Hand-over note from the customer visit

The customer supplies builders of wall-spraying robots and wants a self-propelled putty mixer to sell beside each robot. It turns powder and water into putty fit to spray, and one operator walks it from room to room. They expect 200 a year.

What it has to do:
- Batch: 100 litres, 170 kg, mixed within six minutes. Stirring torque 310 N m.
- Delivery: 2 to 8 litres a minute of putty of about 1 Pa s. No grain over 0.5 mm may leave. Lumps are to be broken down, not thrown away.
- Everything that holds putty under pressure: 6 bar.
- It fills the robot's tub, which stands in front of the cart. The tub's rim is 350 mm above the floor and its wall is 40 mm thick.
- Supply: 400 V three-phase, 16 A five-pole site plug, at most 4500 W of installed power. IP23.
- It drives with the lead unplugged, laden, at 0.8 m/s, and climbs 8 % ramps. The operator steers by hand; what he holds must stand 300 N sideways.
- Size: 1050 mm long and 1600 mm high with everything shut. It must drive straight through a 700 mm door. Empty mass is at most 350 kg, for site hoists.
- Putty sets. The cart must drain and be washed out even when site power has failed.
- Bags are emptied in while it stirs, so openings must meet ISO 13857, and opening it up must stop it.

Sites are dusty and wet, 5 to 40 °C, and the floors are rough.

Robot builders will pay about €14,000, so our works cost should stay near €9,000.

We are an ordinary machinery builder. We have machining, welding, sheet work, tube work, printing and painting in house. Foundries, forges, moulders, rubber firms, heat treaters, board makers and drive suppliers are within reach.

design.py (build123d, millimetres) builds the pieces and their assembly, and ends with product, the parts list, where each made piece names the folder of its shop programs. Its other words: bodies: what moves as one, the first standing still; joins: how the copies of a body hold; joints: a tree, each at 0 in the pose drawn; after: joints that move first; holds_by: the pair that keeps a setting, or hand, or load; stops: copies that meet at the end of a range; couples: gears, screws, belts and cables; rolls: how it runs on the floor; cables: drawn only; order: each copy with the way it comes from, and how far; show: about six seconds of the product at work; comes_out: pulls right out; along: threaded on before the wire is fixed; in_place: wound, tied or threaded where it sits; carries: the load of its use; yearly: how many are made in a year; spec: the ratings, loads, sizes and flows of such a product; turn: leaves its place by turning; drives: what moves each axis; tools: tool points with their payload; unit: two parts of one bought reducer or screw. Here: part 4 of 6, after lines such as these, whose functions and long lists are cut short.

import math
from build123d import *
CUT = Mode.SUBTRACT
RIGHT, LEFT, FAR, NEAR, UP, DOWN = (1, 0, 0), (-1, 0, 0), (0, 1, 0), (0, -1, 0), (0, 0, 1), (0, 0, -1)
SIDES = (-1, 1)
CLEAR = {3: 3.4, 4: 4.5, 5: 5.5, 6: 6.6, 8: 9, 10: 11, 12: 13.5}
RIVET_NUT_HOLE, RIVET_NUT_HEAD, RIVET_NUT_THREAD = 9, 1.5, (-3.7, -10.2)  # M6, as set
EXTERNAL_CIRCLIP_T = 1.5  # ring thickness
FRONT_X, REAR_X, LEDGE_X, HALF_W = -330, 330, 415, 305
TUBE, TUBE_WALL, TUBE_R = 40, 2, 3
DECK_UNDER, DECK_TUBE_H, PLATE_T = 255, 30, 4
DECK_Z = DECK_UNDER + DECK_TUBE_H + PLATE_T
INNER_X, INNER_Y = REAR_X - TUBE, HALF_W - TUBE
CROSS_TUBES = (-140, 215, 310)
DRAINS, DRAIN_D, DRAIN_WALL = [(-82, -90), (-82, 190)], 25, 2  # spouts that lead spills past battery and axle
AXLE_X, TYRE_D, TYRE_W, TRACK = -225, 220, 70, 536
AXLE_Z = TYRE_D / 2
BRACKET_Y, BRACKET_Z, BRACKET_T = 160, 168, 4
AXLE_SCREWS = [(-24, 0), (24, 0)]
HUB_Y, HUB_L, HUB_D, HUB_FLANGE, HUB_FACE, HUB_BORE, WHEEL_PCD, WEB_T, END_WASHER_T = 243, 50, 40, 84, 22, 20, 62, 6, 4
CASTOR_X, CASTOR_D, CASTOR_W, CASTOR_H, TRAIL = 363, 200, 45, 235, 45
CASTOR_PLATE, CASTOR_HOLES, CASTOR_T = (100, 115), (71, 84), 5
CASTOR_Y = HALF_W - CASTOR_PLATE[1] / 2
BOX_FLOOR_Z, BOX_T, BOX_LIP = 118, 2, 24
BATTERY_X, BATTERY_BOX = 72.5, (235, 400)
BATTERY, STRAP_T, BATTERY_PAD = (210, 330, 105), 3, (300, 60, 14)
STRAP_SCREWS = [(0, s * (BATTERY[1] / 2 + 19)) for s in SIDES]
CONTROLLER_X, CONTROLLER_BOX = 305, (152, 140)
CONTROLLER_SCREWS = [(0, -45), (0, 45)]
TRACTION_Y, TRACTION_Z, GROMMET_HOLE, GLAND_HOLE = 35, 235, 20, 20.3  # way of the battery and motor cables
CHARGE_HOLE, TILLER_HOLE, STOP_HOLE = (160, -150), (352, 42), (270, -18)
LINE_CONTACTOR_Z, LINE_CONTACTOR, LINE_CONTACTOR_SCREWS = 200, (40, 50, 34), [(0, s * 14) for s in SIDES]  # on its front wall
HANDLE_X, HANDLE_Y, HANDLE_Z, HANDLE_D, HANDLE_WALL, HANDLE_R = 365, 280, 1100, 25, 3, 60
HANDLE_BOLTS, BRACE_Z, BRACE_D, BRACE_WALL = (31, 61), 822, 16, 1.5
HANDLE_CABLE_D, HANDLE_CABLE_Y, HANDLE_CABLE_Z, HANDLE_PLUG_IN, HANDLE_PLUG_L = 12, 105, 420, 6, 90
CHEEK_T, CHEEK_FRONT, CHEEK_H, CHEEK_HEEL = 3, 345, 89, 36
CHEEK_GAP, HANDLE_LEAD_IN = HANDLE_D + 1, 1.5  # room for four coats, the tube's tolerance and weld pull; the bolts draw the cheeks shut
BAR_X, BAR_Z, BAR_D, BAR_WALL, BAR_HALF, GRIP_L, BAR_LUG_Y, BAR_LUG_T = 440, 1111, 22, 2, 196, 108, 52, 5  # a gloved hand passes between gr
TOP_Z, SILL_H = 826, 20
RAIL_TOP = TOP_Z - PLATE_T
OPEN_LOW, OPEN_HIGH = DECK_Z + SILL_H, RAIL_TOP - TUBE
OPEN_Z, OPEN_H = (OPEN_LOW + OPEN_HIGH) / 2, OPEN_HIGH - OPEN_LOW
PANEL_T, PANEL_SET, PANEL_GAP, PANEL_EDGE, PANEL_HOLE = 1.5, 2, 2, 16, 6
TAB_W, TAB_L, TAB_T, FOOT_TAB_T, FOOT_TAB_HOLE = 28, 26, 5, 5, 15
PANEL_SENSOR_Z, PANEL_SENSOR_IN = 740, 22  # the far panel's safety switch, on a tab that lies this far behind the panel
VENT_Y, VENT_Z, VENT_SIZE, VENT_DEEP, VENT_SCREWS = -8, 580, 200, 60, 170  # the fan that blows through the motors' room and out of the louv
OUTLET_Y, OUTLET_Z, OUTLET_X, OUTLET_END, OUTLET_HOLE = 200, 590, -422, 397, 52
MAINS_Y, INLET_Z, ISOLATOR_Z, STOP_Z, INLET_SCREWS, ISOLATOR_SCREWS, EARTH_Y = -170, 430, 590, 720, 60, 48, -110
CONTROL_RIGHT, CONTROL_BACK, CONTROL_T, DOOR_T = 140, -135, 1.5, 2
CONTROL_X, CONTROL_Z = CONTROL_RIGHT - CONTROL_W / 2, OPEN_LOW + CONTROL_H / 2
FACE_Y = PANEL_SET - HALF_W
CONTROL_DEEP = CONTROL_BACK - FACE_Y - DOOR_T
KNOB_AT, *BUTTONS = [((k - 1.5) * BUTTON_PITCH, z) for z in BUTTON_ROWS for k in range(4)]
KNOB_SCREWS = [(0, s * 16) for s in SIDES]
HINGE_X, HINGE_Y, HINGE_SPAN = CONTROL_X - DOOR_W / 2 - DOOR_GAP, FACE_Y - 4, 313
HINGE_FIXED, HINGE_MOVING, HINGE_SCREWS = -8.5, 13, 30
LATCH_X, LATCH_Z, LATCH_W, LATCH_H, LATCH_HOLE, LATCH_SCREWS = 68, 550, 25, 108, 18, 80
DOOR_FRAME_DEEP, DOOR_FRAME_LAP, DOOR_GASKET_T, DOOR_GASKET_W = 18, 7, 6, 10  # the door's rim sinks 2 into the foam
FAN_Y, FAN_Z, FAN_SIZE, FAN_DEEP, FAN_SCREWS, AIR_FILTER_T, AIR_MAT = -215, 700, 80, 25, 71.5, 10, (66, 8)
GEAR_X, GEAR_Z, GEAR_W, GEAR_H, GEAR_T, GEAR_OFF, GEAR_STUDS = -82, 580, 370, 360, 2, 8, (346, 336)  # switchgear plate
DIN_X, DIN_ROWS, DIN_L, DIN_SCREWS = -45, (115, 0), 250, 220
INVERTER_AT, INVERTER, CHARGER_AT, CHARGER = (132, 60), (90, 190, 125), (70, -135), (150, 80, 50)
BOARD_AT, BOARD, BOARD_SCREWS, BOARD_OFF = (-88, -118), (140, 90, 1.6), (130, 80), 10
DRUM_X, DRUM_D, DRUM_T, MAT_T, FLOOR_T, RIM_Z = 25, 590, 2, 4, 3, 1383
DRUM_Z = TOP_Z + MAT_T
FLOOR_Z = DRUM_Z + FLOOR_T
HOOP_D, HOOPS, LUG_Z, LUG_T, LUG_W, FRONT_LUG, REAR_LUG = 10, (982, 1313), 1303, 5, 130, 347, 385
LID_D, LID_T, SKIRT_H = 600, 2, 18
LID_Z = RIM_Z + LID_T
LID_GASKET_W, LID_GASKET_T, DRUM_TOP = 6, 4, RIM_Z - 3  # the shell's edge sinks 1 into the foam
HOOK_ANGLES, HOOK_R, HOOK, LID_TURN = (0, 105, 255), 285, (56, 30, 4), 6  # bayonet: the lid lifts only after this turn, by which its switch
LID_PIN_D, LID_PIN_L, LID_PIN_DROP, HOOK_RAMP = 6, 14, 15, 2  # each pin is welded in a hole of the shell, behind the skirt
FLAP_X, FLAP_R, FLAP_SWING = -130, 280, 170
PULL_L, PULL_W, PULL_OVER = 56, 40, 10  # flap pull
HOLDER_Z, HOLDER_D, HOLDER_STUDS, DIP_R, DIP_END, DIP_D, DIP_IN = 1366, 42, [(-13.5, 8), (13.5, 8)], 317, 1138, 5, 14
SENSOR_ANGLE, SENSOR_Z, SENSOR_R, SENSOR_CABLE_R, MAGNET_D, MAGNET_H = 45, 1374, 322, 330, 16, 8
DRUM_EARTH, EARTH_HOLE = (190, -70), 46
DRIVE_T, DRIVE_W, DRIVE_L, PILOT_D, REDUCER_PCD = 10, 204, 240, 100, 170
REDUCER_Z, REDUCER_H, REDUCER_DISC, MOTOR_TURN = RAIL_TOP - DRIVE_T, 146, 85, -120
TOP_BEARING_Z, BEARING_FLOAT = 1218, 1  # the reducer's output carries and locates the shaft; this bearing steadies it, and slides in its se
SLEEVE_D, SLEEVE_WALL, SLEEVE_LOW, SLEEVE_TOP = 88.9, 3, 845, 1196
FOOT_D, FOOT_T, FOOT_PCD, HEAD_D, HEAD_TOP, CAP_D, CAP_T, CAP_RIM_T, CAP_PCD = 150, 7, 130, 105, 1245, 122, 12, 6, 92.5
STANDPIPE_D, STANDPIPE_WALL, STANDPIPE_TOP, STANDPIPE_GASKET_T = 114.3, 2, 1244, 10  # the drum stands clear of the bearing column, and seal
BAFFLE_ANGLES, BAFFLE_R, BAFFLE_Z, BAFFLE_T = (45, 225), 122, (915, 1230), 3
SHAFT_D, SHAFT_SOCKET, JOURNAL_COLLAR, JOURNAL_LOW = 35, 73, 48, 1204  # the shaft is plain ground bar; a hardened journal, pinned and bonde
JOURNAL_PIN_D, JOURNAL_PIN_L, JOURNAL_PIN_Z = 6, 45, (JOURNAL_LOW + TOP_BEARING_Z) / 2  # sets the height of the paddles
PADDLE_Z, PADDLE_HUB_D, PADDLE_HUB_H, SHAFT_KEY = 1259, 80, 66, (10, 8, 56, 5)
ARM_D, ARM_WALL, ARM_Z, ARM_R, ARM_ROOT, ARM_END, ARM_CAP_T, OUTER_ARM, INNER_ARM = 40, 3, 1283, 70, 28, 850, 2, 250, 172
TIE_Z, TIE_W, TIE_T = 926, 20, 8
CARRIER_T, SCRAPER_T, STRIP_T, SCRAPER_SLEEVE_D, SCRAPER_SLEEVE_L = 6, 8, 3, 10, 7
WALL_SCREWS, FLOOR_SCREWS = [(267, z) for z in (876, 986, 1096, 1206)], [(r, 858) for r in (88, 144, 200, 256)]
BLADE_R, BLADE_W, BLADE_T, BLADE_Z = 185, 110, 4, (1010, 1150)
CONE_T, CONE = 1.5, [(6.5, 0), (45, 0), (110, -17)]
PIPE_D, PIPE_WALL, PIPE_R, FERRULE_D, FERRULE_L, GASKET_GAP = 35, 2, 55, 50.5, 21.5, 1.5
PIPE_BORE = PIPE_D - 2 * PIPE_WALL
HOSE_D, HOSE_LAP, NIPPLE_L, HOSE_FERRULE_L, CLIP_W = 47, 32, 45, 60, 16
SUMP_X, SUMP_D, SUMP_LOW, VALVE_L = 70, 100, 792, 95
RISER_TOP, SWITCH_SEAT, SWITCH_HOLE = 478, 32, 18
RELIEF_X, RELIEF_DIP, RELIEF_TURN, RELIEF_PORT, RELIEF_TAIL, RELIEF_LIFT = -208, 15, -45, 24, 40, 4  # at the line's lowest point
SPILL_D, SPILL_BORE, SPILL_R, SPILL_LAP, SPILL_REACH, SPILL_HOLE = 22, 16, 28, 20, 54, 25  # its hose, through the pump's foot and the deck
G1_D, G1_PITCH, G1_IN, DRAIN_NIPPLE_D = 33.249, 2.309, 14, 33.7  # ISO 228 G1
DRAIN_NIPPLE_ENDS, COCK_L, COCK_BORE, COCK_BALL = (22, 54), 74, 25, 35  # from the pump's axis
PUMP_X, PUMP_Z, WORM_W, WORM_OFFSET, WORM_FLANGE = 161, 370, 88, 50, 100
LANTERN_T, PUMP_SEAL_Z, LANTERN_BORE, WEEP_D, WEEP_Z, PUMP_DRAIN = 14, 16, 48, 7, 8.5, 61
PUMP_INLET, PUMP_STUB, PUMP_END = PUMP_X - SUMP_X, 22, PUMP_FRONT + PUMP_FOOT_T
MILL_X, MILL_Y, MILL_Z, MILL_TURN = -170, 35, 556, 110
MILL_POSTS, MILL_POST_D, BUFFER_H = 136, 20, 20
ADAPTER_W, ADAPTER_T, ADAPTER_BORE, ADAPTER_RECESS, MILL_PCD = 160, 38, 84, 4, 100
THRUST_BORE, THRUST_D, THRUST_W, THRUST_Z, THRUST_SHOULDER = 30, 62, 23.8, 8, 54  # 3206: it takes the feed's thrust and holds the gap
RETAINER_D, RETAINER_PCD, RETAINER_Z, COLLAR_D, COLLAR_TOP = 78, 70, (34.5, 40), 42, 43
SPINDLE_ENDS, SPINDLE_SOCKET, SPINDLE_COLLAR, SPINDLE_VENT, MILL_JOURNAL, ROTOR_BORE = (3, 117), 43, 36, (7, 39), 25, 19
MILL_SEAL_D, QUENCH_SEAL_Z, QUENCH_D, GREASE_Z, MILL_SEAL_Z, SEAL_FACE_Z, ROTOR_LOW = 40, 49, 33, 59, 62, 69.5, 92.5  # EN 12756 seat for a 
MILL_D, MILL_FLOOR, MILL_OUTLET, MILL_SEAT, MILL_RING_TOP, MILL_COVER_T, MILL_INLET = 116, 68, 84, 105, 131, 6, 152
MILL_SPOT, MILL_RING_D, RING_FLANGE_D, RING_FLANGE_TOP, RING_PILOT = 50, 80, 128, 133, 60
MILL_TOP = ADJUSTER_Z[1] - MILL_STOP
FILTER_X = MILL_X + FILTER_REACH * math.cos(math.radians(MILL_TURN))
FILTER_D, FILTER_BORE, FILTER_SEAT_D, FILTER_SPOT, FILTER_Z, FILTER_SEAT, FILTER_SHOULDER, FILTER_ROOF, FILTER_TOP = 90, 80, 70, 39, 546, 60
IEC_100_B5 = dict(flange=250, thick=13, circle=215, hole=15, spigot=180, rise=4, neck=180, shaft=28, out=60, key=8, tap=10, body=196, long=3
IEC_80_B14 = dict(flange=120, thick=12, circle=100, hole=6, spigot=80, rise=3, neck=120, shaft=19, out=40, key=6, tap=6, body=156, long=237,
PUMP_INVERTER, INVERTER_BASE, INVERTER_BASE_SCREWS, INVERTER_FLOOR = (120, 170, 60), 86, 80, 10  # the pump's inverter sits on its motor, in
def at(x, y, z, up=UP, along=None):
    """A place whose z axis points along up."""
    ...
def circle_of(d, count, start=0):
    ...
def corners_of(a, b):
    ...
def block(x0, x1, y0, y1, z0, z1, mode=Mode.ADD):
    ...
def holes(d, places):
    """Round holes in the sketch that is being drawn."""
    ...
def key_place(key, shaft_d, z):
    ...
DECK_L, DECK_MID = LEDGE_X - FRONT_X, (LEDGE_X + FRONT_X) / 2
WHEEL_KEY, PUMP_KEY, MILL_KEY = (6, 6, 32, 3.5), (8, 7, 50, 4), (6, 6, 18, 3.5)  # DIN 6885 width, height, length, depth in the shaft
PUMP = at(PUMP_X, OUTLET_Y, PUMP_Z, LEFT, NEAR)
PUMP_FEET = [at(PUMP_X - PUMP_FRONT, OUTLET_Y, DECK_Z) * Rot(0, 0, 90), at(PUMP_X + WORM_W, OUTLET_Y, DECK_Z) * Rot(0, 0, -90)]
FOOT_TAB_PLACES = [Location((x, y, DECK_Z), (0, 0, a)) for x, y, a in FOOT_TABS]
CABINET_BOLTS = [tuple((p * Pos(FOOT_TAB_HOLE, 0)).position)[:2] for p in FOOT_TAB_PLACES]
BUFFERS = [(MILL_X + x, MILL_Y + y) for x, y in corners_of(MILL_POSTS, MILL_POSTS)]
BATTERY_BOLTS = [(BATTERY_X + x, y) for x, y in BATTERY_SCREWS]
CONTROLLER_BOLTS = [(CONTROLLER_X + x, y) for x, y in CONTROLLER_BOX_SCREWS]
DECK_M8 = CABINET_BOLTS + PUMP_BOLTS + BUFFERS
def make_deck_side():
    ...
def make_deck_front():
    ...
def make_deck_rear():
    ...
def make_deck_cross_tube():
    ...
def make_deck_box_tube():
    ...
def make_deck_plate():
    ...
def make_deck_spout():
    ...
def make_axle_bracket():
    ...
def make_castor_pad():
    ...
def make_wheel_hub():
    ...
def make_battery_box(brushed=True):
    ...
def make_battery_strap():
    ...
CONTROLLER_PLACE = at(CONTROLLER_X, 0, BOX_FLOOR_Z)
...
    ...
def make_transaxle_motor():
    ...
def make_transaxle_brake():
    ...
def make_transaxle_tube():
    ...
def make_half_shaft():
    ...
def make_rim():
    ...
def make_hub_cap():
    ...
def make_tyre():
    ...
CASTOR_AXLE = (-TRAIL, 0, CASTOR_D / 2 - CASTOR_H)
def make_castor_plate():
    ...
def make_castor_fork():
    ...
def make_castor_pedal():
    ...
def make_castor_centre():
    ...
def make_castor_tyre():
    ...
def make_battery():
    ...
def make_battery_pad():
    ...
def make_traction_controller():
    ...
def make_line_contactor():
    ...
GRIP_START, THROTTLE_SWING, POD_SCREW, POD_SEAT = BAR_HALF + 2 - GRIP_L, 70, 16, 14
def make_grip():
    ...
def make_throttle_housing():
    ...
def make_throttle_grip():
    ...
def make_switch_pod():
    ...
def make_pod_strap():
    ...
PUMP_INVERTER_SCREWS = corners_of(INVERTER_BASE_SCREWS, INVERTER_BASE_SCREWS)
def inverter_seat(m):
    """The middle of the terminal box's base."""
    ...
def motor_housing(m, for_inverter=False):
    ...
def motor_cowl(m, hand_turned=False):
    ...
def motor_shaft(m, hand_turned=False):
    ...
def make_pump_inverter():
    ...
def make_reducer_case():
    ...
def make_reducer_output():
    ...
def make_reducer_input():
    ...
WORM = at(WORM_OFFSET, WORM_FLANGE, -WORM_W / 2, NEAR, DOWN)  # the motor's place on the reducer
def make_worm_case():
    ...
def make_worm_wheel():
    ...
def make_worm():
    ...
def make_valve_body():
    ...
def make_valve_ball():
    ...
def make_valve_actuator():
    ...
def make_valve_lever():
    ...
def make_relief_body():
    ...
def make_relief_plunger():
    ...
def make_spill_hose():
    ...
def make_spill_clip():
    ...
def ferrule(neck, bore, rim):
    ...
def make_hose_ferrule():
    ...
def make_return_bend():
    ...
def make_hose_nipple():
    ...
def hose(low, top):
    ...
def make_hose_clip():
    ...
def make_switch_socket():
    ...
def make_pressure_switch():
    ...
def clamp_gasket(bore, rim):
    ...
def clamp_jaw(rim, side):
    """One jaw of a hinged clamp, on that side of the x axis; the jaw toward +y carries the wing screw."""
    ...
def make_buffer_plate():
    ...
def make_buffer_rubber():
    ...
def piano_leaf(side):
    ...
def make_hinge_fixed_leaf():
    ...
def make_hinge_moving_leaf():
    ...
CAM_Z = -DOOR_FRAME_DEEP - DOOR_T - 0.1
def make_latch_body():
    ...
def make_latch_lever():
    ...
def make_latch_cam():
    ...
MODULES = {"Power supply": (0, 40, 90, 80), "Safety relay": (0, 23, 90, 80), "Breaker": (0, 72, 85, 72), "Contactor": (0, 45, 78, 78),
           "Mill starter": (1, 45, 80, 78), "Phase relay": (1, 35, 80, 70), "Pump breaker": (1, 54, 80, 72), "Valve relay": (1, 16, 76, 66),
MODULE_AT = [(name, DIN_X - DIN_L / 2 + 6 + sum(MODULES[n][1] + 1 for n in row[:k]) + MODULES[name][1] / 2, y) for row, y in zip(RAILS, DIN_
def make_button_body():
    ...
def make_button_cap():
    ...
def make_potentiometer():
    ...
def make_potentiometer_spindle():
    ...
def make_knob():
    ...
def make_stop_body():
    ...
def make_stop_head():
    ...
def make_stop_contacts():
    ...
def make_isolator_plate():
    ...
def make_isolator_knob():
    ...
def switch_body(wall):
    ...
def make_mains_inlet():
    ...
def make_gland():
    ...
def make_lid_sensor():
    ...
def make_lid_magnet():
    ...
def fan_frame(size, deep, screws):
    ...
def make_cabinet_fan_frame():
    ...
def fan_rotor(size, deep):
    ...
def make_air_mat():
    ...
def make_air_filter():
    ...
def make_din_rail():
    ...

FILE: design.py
def din_module(name):
    _, w, h, deep = MODULES[name]
    with BuildPart() as module:
        block(-w / 2, w / 2, -h / 2, h / 2, 4, deep - 16)
        block(-w / 2, w / 2, -h / 2 + 16, h / 2 - 16, 4, deep)
        block(-w, w, -17.55, 17.55, 6.45, 7.5, CUT)
        block(-w, w, -17, 17, 4, 7, CUT)
        for s in SIDES:  # catches
            block(-w, w, s * 16.5, s * 17.55, 7, 26, CUT)
            block(-w, w, s * 19.2, s * 20.5, 4, 26, CUT)
        with Locations((0, 0, deep - 16)):
            with GridLocations(14, h - 16, max(int(w // 14), 1), 2):
                Cylinder(3, 8, mode=CUT)  # terminal screws
    return module.part


def eared_unit(size, ears):
    """A closed unit with two fixing ears."""
    with BuildPart() as unit:
        Box(*size, align=(Align.CENTER, Align.CENTER, Align.MIN))
        chamfer(unit.edges().group_by(Axis.Z)[-1], 3)
        with BuildSketch():
            with Locations(*ears):
                Rectangle(16, 16)
            holes(CLEAR[4], ears)
        extrude(amount=3)
    return unit.part


def make_inverter():
    return eared_unit(INVERTER, [(x - INVERTER_AT[0], y - INVERTER_AT[1]) for x, y in INVERTER_HOLES])


def make_charger():
    return eared_unit(CHARGER, [(x - CHARGER_AT[0], y - CHARGER_AT[1]) for x, y in CHARGER_HOLES])


# Places

WHEELS = [at(AXLE_X, 0, AXLE_Z, NEAR), at(AXLE_X, 0, AXLE_Z, FAR)]
CASTORS = [at(CASTOR_X, s * CASTOR_Y, CASTOR_H) for s in SIDES]
BAR = at(BAR_X, 0, BAR_Z, FAR)
POD = at(BAR_X, 0, BAR_Z, RIGHT, FAR)
LATCH = at(LATCH_X, FACE_Y, LATCH_Z, NEAR, RIGHT)
BUTTON_FACE = RECESS * Pos(0, 0, DOOR_T)

REAR_SKIN = REAR_FACE * Pos(0, 0, PANEL_T)
REDUCER = at(DRUM_X, 0, REDUCER_Z)
AGITATOR_MOTOR = REDUCER * Pos(0, 0, -REDUCER_H)
MILL_MOTOR = MILL * Rot(0, 0, 180)
PUMP_MOTOR = PUMP * WORM
PUMP_MOTOR_BODY = at(*PUMP_MOTOR.position, DOWN, LEFT)
PUMP_INVERTER_PLACE = PUMP_MOTOR_BODY * inverter_seat(IEC_80_B14)
DRAIN = at(PUMP_X - PUMP_DRAIN, OUTLET_Y, PUMP_Z, FAR, UP)
COCK = DRAIN * Pos(0, 0, DRAIN_NIPPLE_ENDS[1] - G1_IN + COCK_L / 2)
VALVE_Z = SUMP_LOW - FERRULE_L - GASKET_GAP - VALVE_L / 2
VALVE = at(SUMP_X, OUTLET_Y, VALVE_Z, UP, NEAR)
FILTER = at(FILTER_X, OUTLET_Y, 0)
OUTER_ARMS, INNER_ARMS = [DRUM * Rot(0, 0, a) for a in ARM_ANGLES[::2]], [DRUM * Rot(0, 0, a) for a in ARM_ANGLES[1::2]]
ARM_TIES = [arm * at(OUTER_ARM, 0, TIE_Z, UP, (-OUTER_ARM, s * INNER_ARM, 0)) for arm in OUTER_ARMS for s in SIDES]
CARRIER_FACE, SCRAPER_FACE, STRIP_FACE = (at(0, ARM_D / 2 + t, FLOOR_Z, NEAR) for t in (CARRIER_T, CARRIER_T + (SCRAPER_T + SCRAPER_SLEEVE_L) / 2, CARRIER_T + SCRAPER_SLEEVE_L + STRIP_T))
SCRAPER_SCREWS = [arm * STRIP_FACE * at(r, z - FLOOR_Z, 0, DOWN) for arms, screws in ((OUTER_ARMS, WALL_SCREWS), (INNER_ARMS, FLOOR_SCREWS)) for arm in arms for r, z in screws]
HALF_GAP = GASKET_GAP / 2
PIPE_JOINTS = [  # the middle of each gasket: sump to valve, valve to hose, pump to pipe, mill to filter, filter to outlet
    *[at(SUMP_X, OUTLET_Y, VALVE_Z - s * (VALVE_L / 2 + HALF_GAP)) for s in SIDES], PUMP * Pos(0, 0, PUMP_END + CLAMP_L / 2),
    MILL_HEAD * at(SPOUT_END + CLAMP_L / 2, 0, MILL_OUTLET, RIGHT, UP), at(OUTLET_START + CLAMP_L / 2, OUTLET_Y, OUTLET_Z, LEFT, NEAR)]
AHEAD, BEHIND = Pos(0, 0, HALF_GAP), at(0, 0, -HALF_GAP, DOWN)
FERRULES = [PIPE_JOINTS[0] * AHEAD, *[joint * side for joint in PIPE_JOINTS[2:] for side in (BEHIND, AHEAD)]]
FILTER_JOINT = FILTER * Pos(0, 0, FILTER_Z - HALF_GAP)
NIPPLES = [at(SUMP_X, OUTLET_Y, PUMP_Z + PUMP_STUB), at(RISER_X, MILL_Y, RISER_TOP), at(RISER_X, MILL_Y, MILL_Z + MILL_INLET, DOWN)]
SUCTION, RISER = at(SUMP_X, OUTLET_Y, 0, UP, FAR), at(RISER_X, MILL_Y, 0, UP, NEAR)  # the two hoses take up the play between deck, drum and mill
SUCTION_ENDS = (PUMP_Z + PUMP_STUB + NIPPLE_L - HOSE_LAP, VALVE_Z - VALVE_L / 2 - GASKET_GAP - HOSE_FERRULE_L + HOSE_LAP)
RISER_ENDS = (RISER_TOP + NIPPLE_L - HOSE_LAP, MILL_Z + MILL_INLET - NIPPLE_L + HOSE_LAP)
HOSE_CLIPS = [place * Pos(0, 0, z - s * (CLIP_W / 2 + 4)) for place, ends in ((SUCTION, SUCTION_ENDS), (RISER, RISER_ENDS)) for s, z in zip(SIDES, ends)]
DECK_GLANDS = [at(x, y, DECK_Z) for x, y in (CHARGE_HOLE, TILLER_HOLE, STOP_HOLE)]
BOX_GROMMETS = [*[at(BATTERY_X + i * BATTERY_BOX[0] / 2, j * TRACTION_Y, TRACTION_Z, (i, 0, 0)) for i, j in ((-1, 1), (1, 1), (1, -1))], *[at(CONTROLLER_X - CONTROLLER_BOX[0] / 2, s * TRACTION_Y, TRACTION_Z, LEFT) for s in SIDES]]
BOX_INSIDE_Z = BOX_FLOOR_Z + BOX_T
STUD_FOOT = GEAR * Pos(0, 0, -GEAR_T - GEAR_OFF)
TIE_ROD_L, TIE_ROD_IN = 330, 12
DOOR_FRAME = at(CONTROL_X, FACE_Y + DOOR_FRAME_DEEP, CONTROL_Z, NEAR, RIGHT)
AXLE_BOLTS = [(AXLE_X + x, s * BRACKET_Y + y) for s in SIDES for x, y in AXLE_SCREWS]
VENT = REAR_FACE * at(*VENT_AT, 0, DOWN)
MAGNET = SENSOR * at(LID_D / 2, 0, SENSOR_Z, RIGHT)
SENSOR_TAB = FAR_FACE * Pos(PANEL_EDGE - INNER_X, PANEL_SENSOR_Z - OPEN_Z, -PANEL_SENSOR_IN)
PANEL_SENSOR, PANEL_MAGNET = SENSOR_TAB * at(0, 0, 0, DOWN), SENSOR_TAB * at(0, 0, PANEL_SENSOR_IN, DOWN)
EARTH_STUDS = {  # each on the piece that it earths, its lug's wire leaving along x
    "Deck plate-1": at(INNER_X - 25, EARTH_Y, DECK_Z, UP, FAR), "Short sill-2": at(INNER_X + 15, EARTH_Y, OPEN_LOW, UP, FAR), "Rear panel-1": REAR_FACE * at(EARTH_Y, INLET_Z - OPEN_Z, 0, DOWN, NEAR),
    "Drum floor-1": DRUM * at(*DRUM_EARTH, DRUM_Z, DOWN, RIGHT), "Control box-1": at(CONTROL_T - INNER_X, -205, 430, RIGHT, NEAR), "Door-1": at(HINGE_X + 22, FACE_Y + DOOR_T, 650, FAR, DOWN)}

if __name__ == "__main__":
    long_rail, short_rail, tab, m4_screw, m5_screw = make_long_rail(), make_short_rail(), make_panel_tab(), button_screw(4, 6), button_screw(5, 8)
    m8_nut, end_washer, big_o_ring, shaft_key, buffer_plate = hex_nut(8), washer(8.4, 30, END_WASHER_T), o_ring(75, 3), parallel_key(SHAFT_KEY), make_buffer_plate()
    small_cowl, small_shaft = motor_cowl(IEC_80_B14), motor_shaft(IEC_80_B14)
    copies = lambda piece, places: [place * piece for place in places]
    module = lambda name: copies(din_module(name), [GEAR * Pos(x, y) for n, x, y in MODULE_AT if n == name])
    tube_z, sill_z, rail_z, post_x, post_y = DECK_UNDER + DECK_TUBE_H / 2, DECK_Z + SILL_H / 2, RAIL_TOP - TUBE / 2, INNER_X + TUBE / 2, INNER_Y + TUBE / 2
    assembly = Compound(children=[
        Location((0, 0, DECK_Z - PLATE_T)) * make_deck_plate(),  # Deck plate-1
        *copies(make_deck_side(), [Location((DECK_MID, s * post_y, tube_z), (0, 0, 90 + 90 * s)) for s in SIDES]),  # Deck side
        Location((-post_x, 0, tube_z), (0, 0, -90)) * make_deck_front(),  # Deck front-1
        Location((LEDGE_X - TUBE / 2, 0, tube_z), (0, 0, 90)) * make_deck_rear(),  # Deck rear-1
        *copies(make_deck_cross_tube(), [Location((x, 0, tube_z), (0, 0, 90)) for x in CROSS_TUBES[::2]]),  # Deck cross tube
        Location((CROSS_TUBES[1], 0, tube_z), (0, 0, 90)) * make_deck_box_tube(),  # Deck box tube-1
        *copies(make_deck_spout(), [at(x, y, DECK_UNDER) for x, y in DRAINS]),  # Deck spout
        *copies(weld_nut(8), [at(x, y, DECK_Z - PLATE_T, DOWN, FAR) for x, y in DECK_M8]),  # Deck nut
        *copies(weld_nut(6), [at(x, y, DECK_Z) for x, y in BATTERY_BOLTS]),  # Battery box nut
        *copies(make_rivet_nut(), [at(x, y, DECK_UNDER, DOWN) for x, y in CONTROLLER_BOLTS]),  # Rivet nut
        *copies(make_axle_bracket(), [at(AXLE_X, s * BRACKET_Y, BRACKET_Z) for s in SIDES]),  # Axle bracket
        *copies(weld_nut(10), [at(x, y, BRACKET_Z + BRACKET_T, UP, FAR) for x, y in AXLE_BOLTS]),  # Axle nut
        *copies(make_castor_pad(), CASTORS),  # Castor pad
        *copies(make_handle_cheek(), [at(HANDLE_X, s * HANDLE_Y + y, DECK_Z, NEAR) for s in SIDES for y in (-CHEEK_GAP / 2, CHEEK_GAP / 2 + CHEEK_T)]),  # Handle cheek
        WHEELS[0] * make_transaxle_case(),  # Transaxle case-1
        WHEELS[0] * make_transaxle_motor(),  # Transaxle motor-1
        WHEELS[0] * make_transaxle_brake(),  # Transaxle brake-1
        WHEELS[0] * make_transaxle_tube(),  # Transaxle tube-1
        *copies(make_half_shaft(), WHEELS),  # Half shaft
        *copies(socket_screw(10, 70), [at(x, y, AXLE_Z, DOWN) for x, y in AXLE_BOLTS]),  # Axle screw
        *copies(parallel_key(WHEEL_KEY), [w * key_place(WHEEL_KEY, HUB_BORE, WHEEL_KEY_Z) for w in WHEELS]),  # Wheel key
        *copies(make_wheel_hub(), [w * Pos(0, 0, HUB_Y) for w in WHEELS]),  # Wheel hub
        *copies(end_washer, [w * Pos(0, 0, HUB_Y + HUB_L) for w in WHEELS]),  # Hub washer
        *copies(hex_bolt(8, 20), [w * Pos(0, 0, HUB_Y + HUB_L + END_WASHER_T) for w in WHEELS]),  # Hub screw
        *copies(make_hub_cap(), [w * Pos(0, 0, HUB_Y + HUB_L) for w in WHEELS]),  # Hub cap
        *copies(make_rim(), [w * Pos(0, 0, TRACK / 2) for w in WHEELS]),  # Rim
        *copies(make_tyre(), [w * Pos(0, 0, TRACK / 2) for w in WHEELS]),  # Tyre
        *copies(hex_bolt(8, 16), [w * Pos(x, y, (TRACK + WEB_T) / 2) for w in WHEELS for x, y in circle_of(WHEEL_PCD, 4, 45)]),  # Wheel bolt
        *copies(make_castor_plate(), CASTORS),  # Castor plate
        *copies(make_castor_fork(), CASTORS),  # Castor fork
        *copies(make_castor_pedal(), CASTORS),  # Castor pedal
        *copies(make_castor_centre(), [c * at(*CASTOR_AXLE, FAR) for c in CASTORS]),  # Castor centre
        *copies(make_castor_tyre(), [c * at(*CASTOR_AXLE, FAR) for c in CASTORS]),  # Castor tyre
        *copies(hex_bolt(10, 20), [c * at(x, y, -CASTOR_T, DOWN) for c in CASTORS for x, y in corners_of(*CASTOR_HOLES)]),  # Castor bolt
        at(BATTERY_X, 0, BOX_FLOOR_Z) * make_battery_box(),  # Battery box-1
        at(BATTERY_X, 0, BOX_INSIDE_Z) * make_battery(),  # Battery-1
        *copies(make_battery_pad(), [at(BATTERY_X + s * (BATTERY_BOX[0] / 2 - BOX_T), 0, BOX_INSIDE_Z + BATTERY[2] / 2, (-s, 0, 0)) for s in SIDES]),  # Battery pad
        at(BATTERY_X, 0, BOX_INSIDE_Z) * make_battery_strap(),  # Battery strap-1
        *copies(clinch_nut(6), [at(BATTERY_X + x, y, BOX_INSIDE_Z + STRAP_T) for x, y in STRAP_SCREWS]),  # Strap nut
        *copies(button_screw(6, 10), [at(BATTERY_X + x, y, BOX_FLOOR_Z, DOWN) for x, y in STRAP_SCREWS]),  # Strap screw
        *copies(socket_screw(6, 12), [at(x, y, DECK_Z - PLATE_T - BOX_T, DOWN) for x, y in BATTERY_BOLTS]),  # Battery box screw
        CONTROLLER_PLACE * make_controller_box(),  # Controller box-1
        at(CONTROLLER_X, 0, BOX_INSIDE_Z) * make_traction_controller(),  # Traction controller-1
        *copies(button_screw(5, 10), [at(CONTROLLER_X + x, y, BOX_FLOOR_Z, DOWN) for x, y in CONTROLLER_SCREWS]),  # Controller screw
        *copies(socket_screw(6, 16), [at(x, y, DECK_UNDER - RIVET_NUT_HEAD - BOX_T, DOWN) for x, y in CONTROLLER_BOLTS]),  # Controller box screw
        BATTERY_SWITCH * make_isolator_plate(),  # Battery switch plate-1
        BATTERY_SWITCH * make_isolator_knob(),  # Battery switch knob-1
        BATTERY_SWITCH * switch_body(BOX_T),  # Battery switch body-1
        *copies(button_screw(4, 16), [BATTERY_SWITCH * Pos(x, y, 6) for x, y in SWITCH_SCREWS]),  # Battery switch screw
        LINE_CONTACTOR_PLACE * make_line_contactor(),  # Line contactor-1
        *copies(button_screw(4, 8), [LINE_CONTACTOR_PLACE * at(x, y, -BOX_T, DOWN) for x, y in LINE_CONTACTOR_SCREWS]),  # Line contactor screw
        *copies(grommet(BOX_T), BOX_GROMMETS),  # Box grommet
        DRUM * at(*SENSOR_HOLE, TOP_Z) * grommet(PLATE_T),  # Plate grommet-1
        at(HANDLE_X, 0, DECK_Z) * make_handle(),  # Handle-1
        *copies(make_handle_plug(), [at(HANDLE_X, s * HANDLE_Y, DECK_Z) for s in SIDES]),  # Handle plug
        at(HANDLE_X, 0, BRACE_Z, FAR) * make_handle_brace(),  # Handle brace-1
        *copies(make_handle_grommet(), [at(HANDLE_X, HANDLE_Y, HANDLE_CABLE_Z, NEAR, UP), at(HANDLE_X, HANDLE_CABLE_Y, HANDLE_Z, DOWN, FAR)]),  # Handle grommet
        BAR * make_handlebar(),  # Handlebar-1
        *copies(make_handlebar_lug(), [at(BAR_X, s * BAR_LUG_Y, BAR_Z, FAR, (BAR_X - HANDLE_X, 0, BAR_Z - HANDLE_Z)) for s in SIDES]),  # Handlebar lug
        *copies(socket_screw(8, 45), [at(HANDLE_X, s * (HANDLE_Y + CHEEK_GAP / 2 + CHEEK_T), DECK_Z + z, (0, s, 0)) for s in SIDES for z in HANDLE_BOLTS]),  # Handle bolt
        *copies(make_lock_nut(), [at(HANDLE_X, s * (HANDLE_Y - CHEEK_GAP / 2 - CHEEK_T), DECK_Z + z, (0, -s, 0)) for s in SIDES for z in HANDLE_BOLTS]),  # Handle nut
        BAR * at(0, 0, -GRIP_START, DOWN) * make_grip(),  # Grip-1
        BAR * Pos(0, 0, GRIP_START) * make_throttle_housing(),  # Throttle housing-1
        BAR * Pos(0, 0, GRIP_START) * make_throttle_grip(),  # Throttle grip-1
        POD * make_switch_pod(),  # Switch pod-1
        POD * make_pod_strap(),  # Pod strap-1
        *copies(socket_screw(4, 20), [POD * Pos(0, s * POD_SCREW, POD_SEAT) for s in SIDES]),  # Pod screw
        *copies(make_post(), [at(x, y, (DECK_Z + RAIL_TOP) / 2, RIGHT, UP) for x, y in corners_of(2 * post_x, 2 * post_y)]),  # Post
        *copies(make_long_sill(), [at(0, s * post_y, sill_z) for s in SIDES]),  # Long sill
        *copies(make_short_sill(), [at(s * post_x, 0, sill_z, UP, FAR) for s in SIDES]),  # Short sill
        *copies(long_rail, [at(0, s * post_y, rail_z) for s in SIDES]),  # Long rail
        *copies(short_rail, [at(x, 0, rail_z, UP, FAR) for x in (-post_x, post_x, *[DRUM_X + s * (DRIVE_W + TUBE) / 2 for s in SIDES])]),  # Short rail
        DRUM * Pos(0, 0, RAIL_TOP) * make_top_plate(),  # Top plate-1
        REDUCER * make_drive_plate(),  # Drive plate-1
        *copies(tab, PANEL_SCREWS + CONTROL_SCREWS + THUMB_SCREWS),  # Panel tab
        *copies(make_foot_tab(), FOOT_TAB_PLACES),  # Foot tab
        SENSOR_TAB * make_sensor_tab(),  # Sensor tab-1
        *copies(socket_screw(8, 16), [at(x, y, DECK_Z + FOOT_TAB_T) for x, y in CABINET_BOLTS]),  # Cabinet screw
        FRONT_FACE * make_front_panel(),  # Front panel-1
        REAR_FACE * make_rear_panel(),  # Rear panel-1
        FAR_FACE * make_far_panel(),  # Far panel-1
        NARROW_FACE * make_narrow_panel(),  # Narrow panel-1
        *copies(m5_screw, [p * Pos(0, 0, PANEL_T) for p in PANEL_SCREWS + CONTROL_SCREWS]),  # Panel screw
        *copies(make_thumb_screw(), [p * Pos(0, 0, PANEL_T) for p in THUMB_SCREWS]),  # Thumb screw
        REAR_SKIN * Pos(*INLET_AT) * make_mains_inlet(),  # Mains inlet-1
        *copies(button_screw(4, 12), [REAR_SKIN * Pos(x, y, 5) for x, y in INLET_HOLES]),  # Inlet screw
        *copies(hex_nut(4), [REAR_FACE * at(x, y, 0, DOWN) for x, y in INLET_HOLES]),  # Inlet nut
        REAR_SKIN * Pos(*ISOLATOR_AT) * make_isolator_plate(),  # Isolator plate-1
        REAR_SKIN * Pos(*ISOLATOR_AT) * make_isolator_knob(),  # Isolator knob-1
        REAR_SKIN * Pos(*ISOLATOR_AT) * switch_body(PANEL_T),  # Isolator body-1
        *copies(button_screw(4, 16), [REAR_SKIN * Pos(x, y, 6) for x, y in ISOLATOR_HOLES]),  # Isolator screw
        REAR_SKIN * Pos(*STOP_AT) * make_stop_body(),  # Stop body-1
        REAR_SKIN * Pos(*STOP_AT) * make_stop_head(),  # Stop head-1
        REAR_FACE * at(*STOP_AT, 0, DOWN) * thin_nut(22, 26, 6),  # Stop nut-1
        REAR_SKIN * Pos(*STOP_AT) * make_stop_contacts(),  # Stop contacts-1
        CONTROL * make_control_box(),  # Control box-1
        CONTROL * Pos(0, 0, CONTROL_DEEP) * make_bezel(),  # Bezel-1
        DOOR_FRAME * make_door_frame(),  # Door frame-1
        DOOR_FRAME * make_door_gasket(),  # Door gasket-1
        *copies(weld_stud(6, 10), EARTH_STUDS.values()),  # Earth stud
        *copies(washer(7.4, 14, EARTH_WASHER_T), EARTH_STUDS.values()),  # Earth washer
        *copies(make_earth_lug(), [p * Pos(0, 0, EARTH_WASHER_T) for p in EARTH_STUDS.values()]),  # Earth lug
        *copies(hex_nut(6), [p * Pos(0, 0, EARTH_WASHER_T + 1) for p in EARTH_STUDS.values()]),  # Earth nut
        *copies(pin(6, 0, 20), [STUD_FOOT * Pos(x, y, -CONTROL_T) for x, y in corners_of(*GEAR_STUDS)]),  # Gear stud
        *copies(washer(6.4, 12, GEAR_OFF), [STUD_FOOT * Pos(x, y) for x, y in corners_of(*GEAR_STUDS)]),  # Gear spacer
        *copies(hex_nut(6), [GEAR * Pos(x, y) for x, y in corners_of(*GEAR_STUDS)]),  # Gear nut
        GEAR * make_gear_plate(),  # Gear plate-1
        *copies(clinch_nut(4), [GEAR * at(x, y, -GEAR_T, DOWN) for x, y in GEAR_M4]),  # Unit nut
        *copies(clinch_nut(3), [GEAR * at(x, y, -GEAR_T, DOWN) for x, y in BOARD_HOLES]),  # Board nut
        *copies(make_din_rail(), [GEAR * Pos(DIN_X, y) for y in DIN_ROWS]),  # Din rail
        *copies(m4_screw, [GEAR * Pos(x, y, 1) for x, y in DIN_HOLES]),  # Rail screw
        *module("Power supply"),  # Power supply
        *module("Safety relay"),  # Safety relay
        *module("Breaker"),  # Breaker
        *module("Contactor"),  # Contactor
        *module("Mill starter"),  # Mill starter
        *module("Phase relay"),  # Phase relay
        *module("Pump breaker"),  # Pump breaker
        *module("Valve relay"),  # Valve relay
        *module("Terminal strip"),  # Terminal strip
        GEAR * Pos(*INVERTER_AT) * make_inverter(),  # Inverter-1
        GEAR * Pos(*CHARGER_AT) * make_charger(),  # Charger-1
        *copies(button_screw(4, 8), [GEAR * Pos(x, y, 3) for x, y in INVERTER_HOLES + CHARGER_HOLES]),  # Unit screw
        *copies(make_standoff(), [GEAR * Pos(x, y) for x, y in BOARD_HOLES]),  # Standoff
        GEAR * Pos(*BOARD_AT, BOARD_OFF) * make_control_board(),  # Control board-1
        *copies(button_screw(3, 6), [GEAR * Pos(x, y, BOARD_OFF + BOARD[2]) for x, y in BOARD_HOLES]),  # Board screw
        FAN * fan_frame(FAN_SIZE, FAN_DEEP, FAN_SCREWS),  # Fan frame-1
        FAN * fan_rotor(FAN_SIZE, FAN_DEEP),  # Fan rotor-1
        *copies(make_air_filter(), [AIR_INLET, AIR_EXIT]),  # Air filter
        *copies(make_air_mat(), [AIR_INLET, AIR_EXIT]),  # Air mat
        *copies(button_screw(4, 20), [AIR_INLET * Pos(x, y, AIR_FILTER_T) for x, y in FAN_HOLES]),  # Fan screw
        *copies(pin(4, 0, 18), [AIR_EXIT * Pos(x, y, -CONTROL_T) for x, y in FAN_HOLES]),  # Air filter stud
        *copies(hex_nut(4), [AIR_EXIT * Pos(x, y, AIR_FILTER_T) for x, y in FAN_HOLES]),  # Air filter nut
        VENT * make_cabinet_fan_frame(),  # Cabinet fan frame-1
        VENT * fan_rotor(VENT_SIZE, VENT_DEEP),  # Cabinet fan rotor-1
        *copies(button_screw(4, 12), [REAR_SKIN * Pos(x, y) for x, y in VENT_HOLES]),  # Cabinet fan screw
        *copies(make_gland(), GLAND_PLACES + DECK_GLANDS),  # Gland
        *copies(thin_nut(20, 26, 6), [p * at(0, 0, -t, DOWN) for places, t in ((GLAND_PLACES, CONTROL_T), (DECK_GLANDS, PLATE_T)) for p in places]),  # Gland nut
        DOOR * make_door(),  # Door-1
        RECESS * make_button_plate(),  # Button plate-1
        *copies(make_hinge_fixed_leaf(), [at(HINGE_X, HINGE_Y, z) for z in HINGES]),  # Hinge fixed leaf
        *copies(make_hinge_moving_leaf(), [at(HINGE_X, HINGE_Y, z) for z in HINGES]),  # Hinge moving leaf
        *copies(m4_screw, [at(HINGE_X + x, FACE_Y - 2, z, NEAR) for x in (HINGE_FIXED, HINGE_MOVING) for z in HINGE_ROWS]),  # Hinge screw
        *copies(clinch_nut(4), [at(HINGE_X + x, FACE_Y + DOOR_T, z, FAR) for x in (HINGE_FIXED, HINGE_MOVING) for z in HINGE_ROWS]),  # Hinge nut
        LATCH * make_latch_body(),  # Latch body-1
        LATCH * make_latch_lever(),  # Latch lever-1
        LATCH * make_latch_cam(),  # Latch cam-1
        LATCH * at(0, 0, CAM_Z - 3, DOWN) * m5_screw,  # Cam screw-1
        *copies(m4_screw, [LATCH * at(0, s * LATCH_SCREWS / 2, -DOOR_T, DOWN) for s in SIDES]),  # Latch screw
        *copies(make_button_body(), [BUTTON_FACE * Pos(x, y) for x, y in BUTTONS]),  # Button body
        *copies(make_button_cap(), [BUTTON_FACE * Pos(x, y) for x, y in BUTTONS]),  # Button cap
        *copies(thin_nut(22, 25, 3), [RECESS * at(x, y, 0, DOWN) for x, y in BUTTONS]),  # Button nut
        BUTTON_FACE * Pos(*KNOB_AT) * make_potentiometer(),  # Potentiometer-1
        BUTTON_FACE * Pos(*KNOB_AT) * make_potentiometer_spindle(),  # Potentiometer spindle-1
        *copies(button_screw(3, 6), [BUTTON_FACE * Pos(*KNOB_AT) * Pos(x, y) for x, y in KNOB_SCREWS]),  # Potentiometer screw
        BUTTON_FACE * Pos(*KNOB_AT) * make_knob(),  # Knob-1
        REDUCER * Rot(0, 0, MOTOR_TURN) * make_reducer_case(),  # Reducer case-1
        REDUCER * make_reducer_output(),  # Reducer output-1
        AGITATOR_MOTOR * make_reducer_input(),  # Reducer input-1
        *copies(hex_bolt(10, 25), [REDUCER * Pos(x, y, DRIVE_T) for x, y in REDUCER_SCREWS]),  # Reducer bolt
        AGITATOR_MOTOR * Rot(0, 0, MOTOR_TURN) * motor_housing(IEC_100_B5),  # Agitator motor-1
        AGITATOR_MOTOR * motor_cowl(IEC_100_B5),  # Agitator motor cowl-1
        AGITATOR_MOTOR * motor_shaft(IEC_100_B5),  # Agitator motor shaft-1
        *copies(hex_bolt(12, 30), [AGITATOR_MOTOR * Rot(0, 0, MOTOR_TURN + 45 + 90 * k) * at(IEC_100_B5["circle"] / 2, 0, -IEC_100_B5["thick"], DOWN, FAR) for k in range(4)]),  # Motor bolt
        DRUM * Pos(0, 0, TOP_Z) * make_drum_mat(),  # Drum mat-1
        DRUM * Pos(0, 0, DRUM_Z) * make_drum_shell(),  # Drum shell-1
        DRUM * Pos(0, 0, DRUM_Z) * make_drum_floor(),  # Drum floor-1
        DRUM * Pos(0, 0, FLOOR_Z) * make_standpipe(),  # Standpipe-1

        *copies(make_baffle(), [DRUM * Rot(0, 0, a) * at(STANDPIPE_D / 2, 0, BAFFLE_Z[0], NEAR) for a in BAFFLE_ANGLES]),  # Baffle
        *copies(make_hoop(), [DRUM * Pos(0, 0, z) for z in HOOPS]),  # Hoop
        DRUM * Location((0, 0, LUG_Z), (0, 0, 180)) * make_front_lug(),  # Front lug-1
        DRUM * Pos(0, 0, LUG_Z) * make_rear_lug(),  # Rear lug-1
        SENSOR * Pos(0, 0, SENSOR_Z) * make_sensor_bracket(),  # Sensor bracket-1
        SENSOR * at(SENSOR_R, 0, SENSOR_Z, RIGHT) * make_lid_sensor(),  # Lid sensor-1
        PANEL_SENSOR * make_lid_sensor(),  # Panel sensor-1
        *copies(thin_nut(12, 17, 4), [SENSOR * at(SENSOR_R + r, 0, SENSOR_Z, RIGHT) for r in (-4, 2)] + [PANEL_SENSOR * Pos(0, 0, z) for z in (-4, TAB_T)]),  # Sensor nut
        *copies(pin(LID_PIN_D, 0, LID_PIN_L), [DRUM * Rot(0, 0, angle) * at(DRUM_D / 2, 0, LID_PIN_Z, LEFT) for angle in LID_PIN_ANGLES]),  # Lid pin
        *copies(weld_stud(8, 20), [DRUM * at(x, y, DRUM_Z, DOWN) for x, y in DRUM_STUDS]),  # Drum stud
        *copies(make_flange_nut(), [DRUM * at(x, y, RAIL_TOP, DOWN) for x, y in DRUM_STUDS]),  # Drum nut
        at(SUMP_X, OUTLET_Y, SUMP_LOW) * make_sump(),  # Sump-1
        at(SUMP_X, OUTLET_Y, FLOOR_Z) * make_strainer(),  # Strainer-1
        *copies(countersunk_screw(3, 8), [at(SUMP_X + x, OUTLET_Y + y, FLOOR_Z - 0.1) for x, y in STRAINER_SCREWS]),  # Strainer screw
        DRUM * make_sleeve_foot(),  # Sleeve foot-1
        *copies(countersunk_screw(6, 16), [DRUM * Pos(x, y, RAIL_TOP + FOOT_T - 0.1) for x, y in FOOT_SCREWS]),  # Foot screw
        DRUM * Pos(0, 0, SLEEVE_LOW) * make_sleeve(),  # Sleeve-1
        DRUM * make_sleeve_head(),  # Sleeve head-1
        DRUM * Pos(0, 0, TOP_BEARING_Z) * make_bearing_inner(),  # Bearing inner-1
        DRUM * Pos(0, 0, TOP_BEARING_Z) * make_bearing_outer(),  # Bearing outer-1
        DRUM * make_agitator_shaft(),  # Agitator shaft-1
        DRUM * make_shaft_journal(),  # Shaft journal-1
        DRUM * JOURNAL_PIN * pin(JOURNAL_PIN_D, -JOURNAL_PIN_L / 2, JOURNAL_PIN_L / 2),  # Journal pin-1
        *copies(shaft_key, [DRUM * key_place(SHAFT_KEY, SHAFT_D, z) for z in SHAFT_KEYS]),  # Shaft key
        DRUM * make_seal_cap(),  # Seal cap-1
        DRUM * Pos(0, 0, HEAD_TOP + CAP_T - 7.5) * shaft_seal(40, 62),  # Agitator seal-1
        DRUM * Pos(0, 0, CAP_O_RING) * big_o_ring,  # Cap O-ring-1
        DRUM * Pos(0, 0, CAP_RIM - STANDPIPE_GASKET_T) * make_standpipe_gasket(),  # Standpipe gasket-1
        *copies(button_screw(5, 20), [DRUM * Pos(x, y, HEAD_TOP + CAP_T) for x, y in CAP_SCREWS]),  # Cap screw
        DRUM * Pos(0, 0, PADDLE_Z) * make_paddle_hub(),  # Paddle hub-1
        *copies(make_outer_arm(), [arm * Pos(0, 0, ARM_Z) for arm in OUTER_ARMS]),  # Outer arm
        *copies(make_inner_arm(), [arm * Pos(0, 0, ARM_Z) for arm in INNER_ARMS]),  # Inner arm
        *copies(make_arm_cap(), [arm * Pos(reach, 0, ARM_END) for arms, reach in ((OUTER_ARMS, OUTER_ARM), (INNER_ARMS, INNER_ARM)) for arm in arms]),  # Arm cap
        *copies(make_arm_tie(), ARM_TIES),  # Arm tie
        *copies(make_wall_carrier(), [arm * CARRIER_FACE for arm in OUTER_ARMS]),  # Wall carrier
        *copies(make_wall_scraper(), [arm * SCRAPER_FACE for arm in OUTER_ARMS]),  # Wall scraper
        *copies(make_wall_strip(), [arm * STRIP_FACE for arm in OUTER_ARMS]),  # Wall strip
        *copies(make_floor_carrier(), [arm * CARRIER_FACE for arm in INNER_ARMS]),  # Floor carrier
        *copies(make_floor_scraper(), [arm * SCRAPER_FACE for arm in INNER_ARMS]),  # Floor scraper
        *copies(make_floor_strip(), [arm * STRIP_FACE for arm in INNER_ARMS]),  # Floor strip
        *copies(washer(6.4, SCRAPER_SLEEVE_D, SCRAPER_SLEEVE_L), [p * Pos(0, 0, -STRIP_T - SCRAPER_SLEEVE_L) for p in SCRAPER_SCREWS]),  # Scraper sleeve
        *copies(button_screw(6, 16), SCRAPER_SCREWS),  # Scraper screw
        *copies(make_mixing_blade(), [arm * at(BLADE_R, ARM_D / 2, z, FAR) for arm in INNER_ARMS for z in BLADE_Z]),  # Mixing blade
        DRUM * Pos(0, 0, PADDLE_Z + PADDLE_HUB_H) * make_water_cone(),  # Water cone-1
        DRUM * Pos(0, 0, PADDLE_Z + PADDLE_HUB_H + CONE_T) * washer(13, 50, 3),  # Paddle washer-1
        DRUM * Pos(0, 0, PADDLE_Z + PADDLE_HUB_H + CONE_T + 3) * hex_bolt(12, 30),  # Paddle screw-1
        DRUM * Pos(0, 0, RIM_Z) * make_lid(),  # Lid-1
        DRUM * Pos(0, 0, RIM_Z) * make_lid_skirt(),  # Lid skirt-1
        *copies(make_lid_hook(), [hook * at(HOOK_R, 0, RIM_Z, RIGHT) for hook in HOOKS]),  # Lid hook
        DRUM * Pos(0, 0, RIM_Z - LID_GASKET_T) * make_lid_gasket(),  # Lid gasket-1
        DRUM * Pos(0, 0, LID_Z) * make_lid_bow(),  # Lid bow-1
        DRUM * Pos(0, 0, RIM_Z) * make_front_grate(),  # Front grate-1
        DRUM * Pos(0, 0, RIM_Z) * make_rear_grate(),  # Rear grate-1
        *copies(weld_stud(4, 8), [MAGNET, PANEL_MAGNET]),  # Magnet stud
        MAGNET * make_lid_magnet(),  # Lid magnet-1
        PANEL_MAGNET * make_lid_magnet(),  # Panel magnet-1
        DRUM * Pos(0, 0, RIM_Z) * make_flap(),  # Flap-1
        DRUM * Pos((PULL_L - LID_D) / 2 - PULL_OVER, 0, LID_Z) * make_flap_pull(),  # Flap pull-1
        DRUM * Pos(FLAP_X, 0, LID_Z) * piano_leaf(1),  # Flap hinge fixed leaf-1
        DRUM * Pos(FLAP_X, 0, LID_Z) * piano_leaf(-1),  # Flap hinge moving leaf-1
        HOLDER * make_rod_holder(),  # Rod holder-1
        *copies(weld_stud(4, 8), [HOLDER * Pos(x, y, -0.25) for x, y in HOLDER_STUDS]),  # Holder stud
        *copies(hex_nut(4), [HOLDER * Location((x, y, 4), (0, 0, 30)) for x, y in HOLDER_STUDS]),  # Holder nut
        GAUGE * Pos(DIP_R, 0, HOLDER_Z) * make_rod_grip(),  # Rod grip-1
        GAUGE * Pos(DIP_R, 0, DIP_END) * make_dip_rod(),  # Dip rod-1
        VALVE * make_valve_body(),  # Valve body-1
        VALVE * make_valve_ball(),  # Valve ball-1
        VALVE * make_valve_actuator(),  # Valve actuator-1
        VALVE * make_valve_lever(),  # Valve lever-1
        *copies(buffer_plate, [p for x, y in BUFFERS for p in (at(x, y, DECK_Z), at(x, y, DECK_Z + BUFFER_H, DOWN))]),  # Buffer plate
        *copies(make_buffer_rubber(), [at(x, y, DECK_Z) for x, y in BUFFERS]),  # Buffer rubber
        *copies(make_mill_post(), [at(x, y, DECK_Z + BUFFER_H) for x, y in BUFFERS]),  # Mill post
        MILL * make_mill_adapter(),  # Mill adapter-1
        *copies(socket_screw(8, 40), [at(x, y, MILL_Z + ADAPTER_T - POST_SINK) for x, y in BUFFERS]),  # Post screw
        MILL_MOTOR * motor_housing(IEC_80_B14),  # Mill motor-1
        MILL_MOTOR * small_cowl,  # Mill motor cowl-1
        MILL_HEAD * small_shaft,  # Mill motor shaft-1
        *copies(socket_screw(6, 120), [MILL * Pos(x, y, MILL_TOP - MOTOR_SINK) for x, y in MILL_MOTOR_SCREWS]),  # Mill motor screw
        MILL_HEAD * make_mill_spindle(),  # Mill spindle-1
        MILL * Pos(0, 0, THRUST_Z) * make_thrust_bearing_inner(),  # Thrust bearing inner-1
        MILL * Pos(0, 0, THRUST_Z) * make_thrust_bearing_outer(),  # Thrust bearing outer-1
        MILL_HEAD * Pos(0, 0, THRUST_Z - EXTERNAL_CIRCLIP_T) * make_external_circlip_ring(),  # Spindle circlip-1
        MILL * make_bearing_retainer(),  # Bearing retainer-1
        *copies(button_screw(4, 16), [MILL * Pos(x, y, RETAINER_Z[1]) for x, y in RETAINER_SCREWS]),  # Retainer screw
        MILL_HEAD * make_mill_housing(),  # Mill housing-1
        *copies(socket_screw(6, 90), [MILL_HEAD * Pos(x, y, MILL_TOP - HOUSING_SINK) for x, y in MILL_SCREWS]),  # Mill screw
        MILL_HEAD * at(0, 0, MILL_OUTLET, RIGHT) * make_mill_spout(),  # Mill spout-1
        MILL_HEAD * at(0, 0, QUENCH_SEAL_Z + 7, DOWN) * shaft_seal(MILL_JOURNAL, MILL_SEAL_D),  # Mill seal-1
        MILL_HEAD * GREASE_PORT * make_grease_nipple(),  # Grease nipple-1
        MILL_HEAD * make_face_seal_seat(),  # Face seal seat-1
        MILL_HEAD * make_face_seal_head(),  # Face seal head-1
        MILL_HEAD * key_place(MILL_KEY, ROTOR_BORE, MILL_KEY_Z) * parallel_key(MILL_KEY),  # Mill key-1
        MILL_HEAD * make_mill_slinger(),  # Mill slinger-1
        MILL_HEAD * make_mill_rotor(),  # Mill rotor-1
        MILL_HEAD * make_mill_nose(),  # Mill nose-1
        MILL_HEAD * Pos(0, 0, NOSE_O_RING) * o_ring(22, 2),  # Nose O-ring-1
        MILL_HEAD * Pos(0, 0, NOSE_SEAT) * washer(8.25, 11, BONDED_SEAL_T),  # Nose seal ring-1
        MILL_HEAD * Pos(0, 0, NOSE_SEAT) * make_nose_seal_lip(),  # Nose seal lip-1
        MILL_HEAD * Pos(0, 0, NOSE_SEAT + BONDED_SEAL_T) * socket_screw(6, 30),  # Nose screw-1
        MILL_HEAD * make_mill_adjuster(),  # Mill adjuster-1
        MILL_HEAD * make_mill_ring(),  # Mill ring-1
        MILL_HEAD * make_mill_cover(),  # Mill cover-1
        *copies(big_o_ring, [MILL_HEAD * Pos(0, 0, z) for z in (RING_O_RING, RING_FLANGE_TOP + COVER_GROOVE_DEEP / 2)]),  # Mill O-ring
        *copies(socket_screw(6, 30), [MILL_HEAD * Pos(x, y, RING_FLANGE_TOP + MILL_COVER_T) for x, y in RING_SCREWS]),  # Cover screw
        MILL * Pos(0, 0, MILL_INLET) * make_return_bend(),  # Return bend-1
        *copies(ferrule(PIPE_D, PIPE_BORE, FERRULE_D), FERRULES),  # Ferrule
        *copies(clamp_gasket(PIPE_BORE + 0.5, FERRULE_D), PIPE_JOINTS),  # Pipe gasket
        *copies(clamp_jaw(FERRULE_D, -1), PIPE_JOINTS),  # Pipe clamp
        *copies(clamp_jaw(FERRULE_D, 1), PIPE_JOINTS),  # Pipe clamp screw jaw
        PIPE_JOINTS[1] * BEHIND * make_hose_ferrule(),  # Hose ferrule-1
        *copies(make_hose_nipple(), NIPPLES),  # Hose nipple
        SUCTION * hose(*SUCTION_ENDS),  # Suction hose-1
        RISER * hose(*RISER_ENDS),  # Riser hose-1
        *copies(make_hose_clip(), HOSE_CLIPS),  # Hose clip
        at(0, 0, 0) * make_transfer_pipe(),  # Transfer pipe-1
        *copies(make_switch_socket(), [SWITCH, RELIEF_SOCKET]),  # Switch socket
        SWITCH * Pos(0, 0, SWITCH_SEAT) * make_pressure_switch(),  # Pressure switch-1
        RELIEF * make_relief_body(),  # Relief body-1
        RELIEF * make_relief_plunger(),  # Relief plunger-1
        at(0, 0, 0) * make_spill_hose(),  # Spill hose-1
        RELIEF * at(RELIEF_TAIL - SPILL_LAP / 2, 0, RELIEF_PORT, RIGHT, UP) * make_spill_clip(),  # Spill clip-1
        at(OUTLET_START, OUTLET_Y, OUTLET_Z) * make_outlet_pipe(),  # Outlet pipe-1
        FRONT_FACE * Pos(*OUTLET_IN_PANEL, PANEL_T) * make_outlet_grommet(),  # Outlet grommet-1
        PUMP * make_worm_case(),  # Worm case-1
        PUMP * make_worm_wheel(),  # Worm wheel-1
        PUMP_MOTOR * make_worm(),  # Worm-1
        PUMP_MOTOR_BODY * motor_housing(IEC_80_B14, for_inverter=True),  # Pump motor-1
        PUMP_MOTOR_BODY * motor_cowl(IEC_80_B14, hand_turned=True),  # Pump motor cowl-1
        PUMP_MOTOR * motor_shaft(IEC_80_B14, hand_turned=True),  # Pump motor shaft-1
        PUMP_INVERTER_PLACE * make_pump_inverter(),  # Pump inverter-1
        *copies(socket_screw(5, 20), [PUMP_INVERTER_PLACE * Pos(x, y, INVERTER_FLOOR) for x, y in PUMP_INVERTER_SCREWS]),  # Pump inverter screw
        *copies(hex_bolt(6, 20), [PUMP_MOTOR * Pos(x, y, 10) for x, y in MILL_MOTOR_SCREWS]),  # Pump motor bolt
        *copies(make_pump_foot(), PUMP_FEET),  # Pump foot
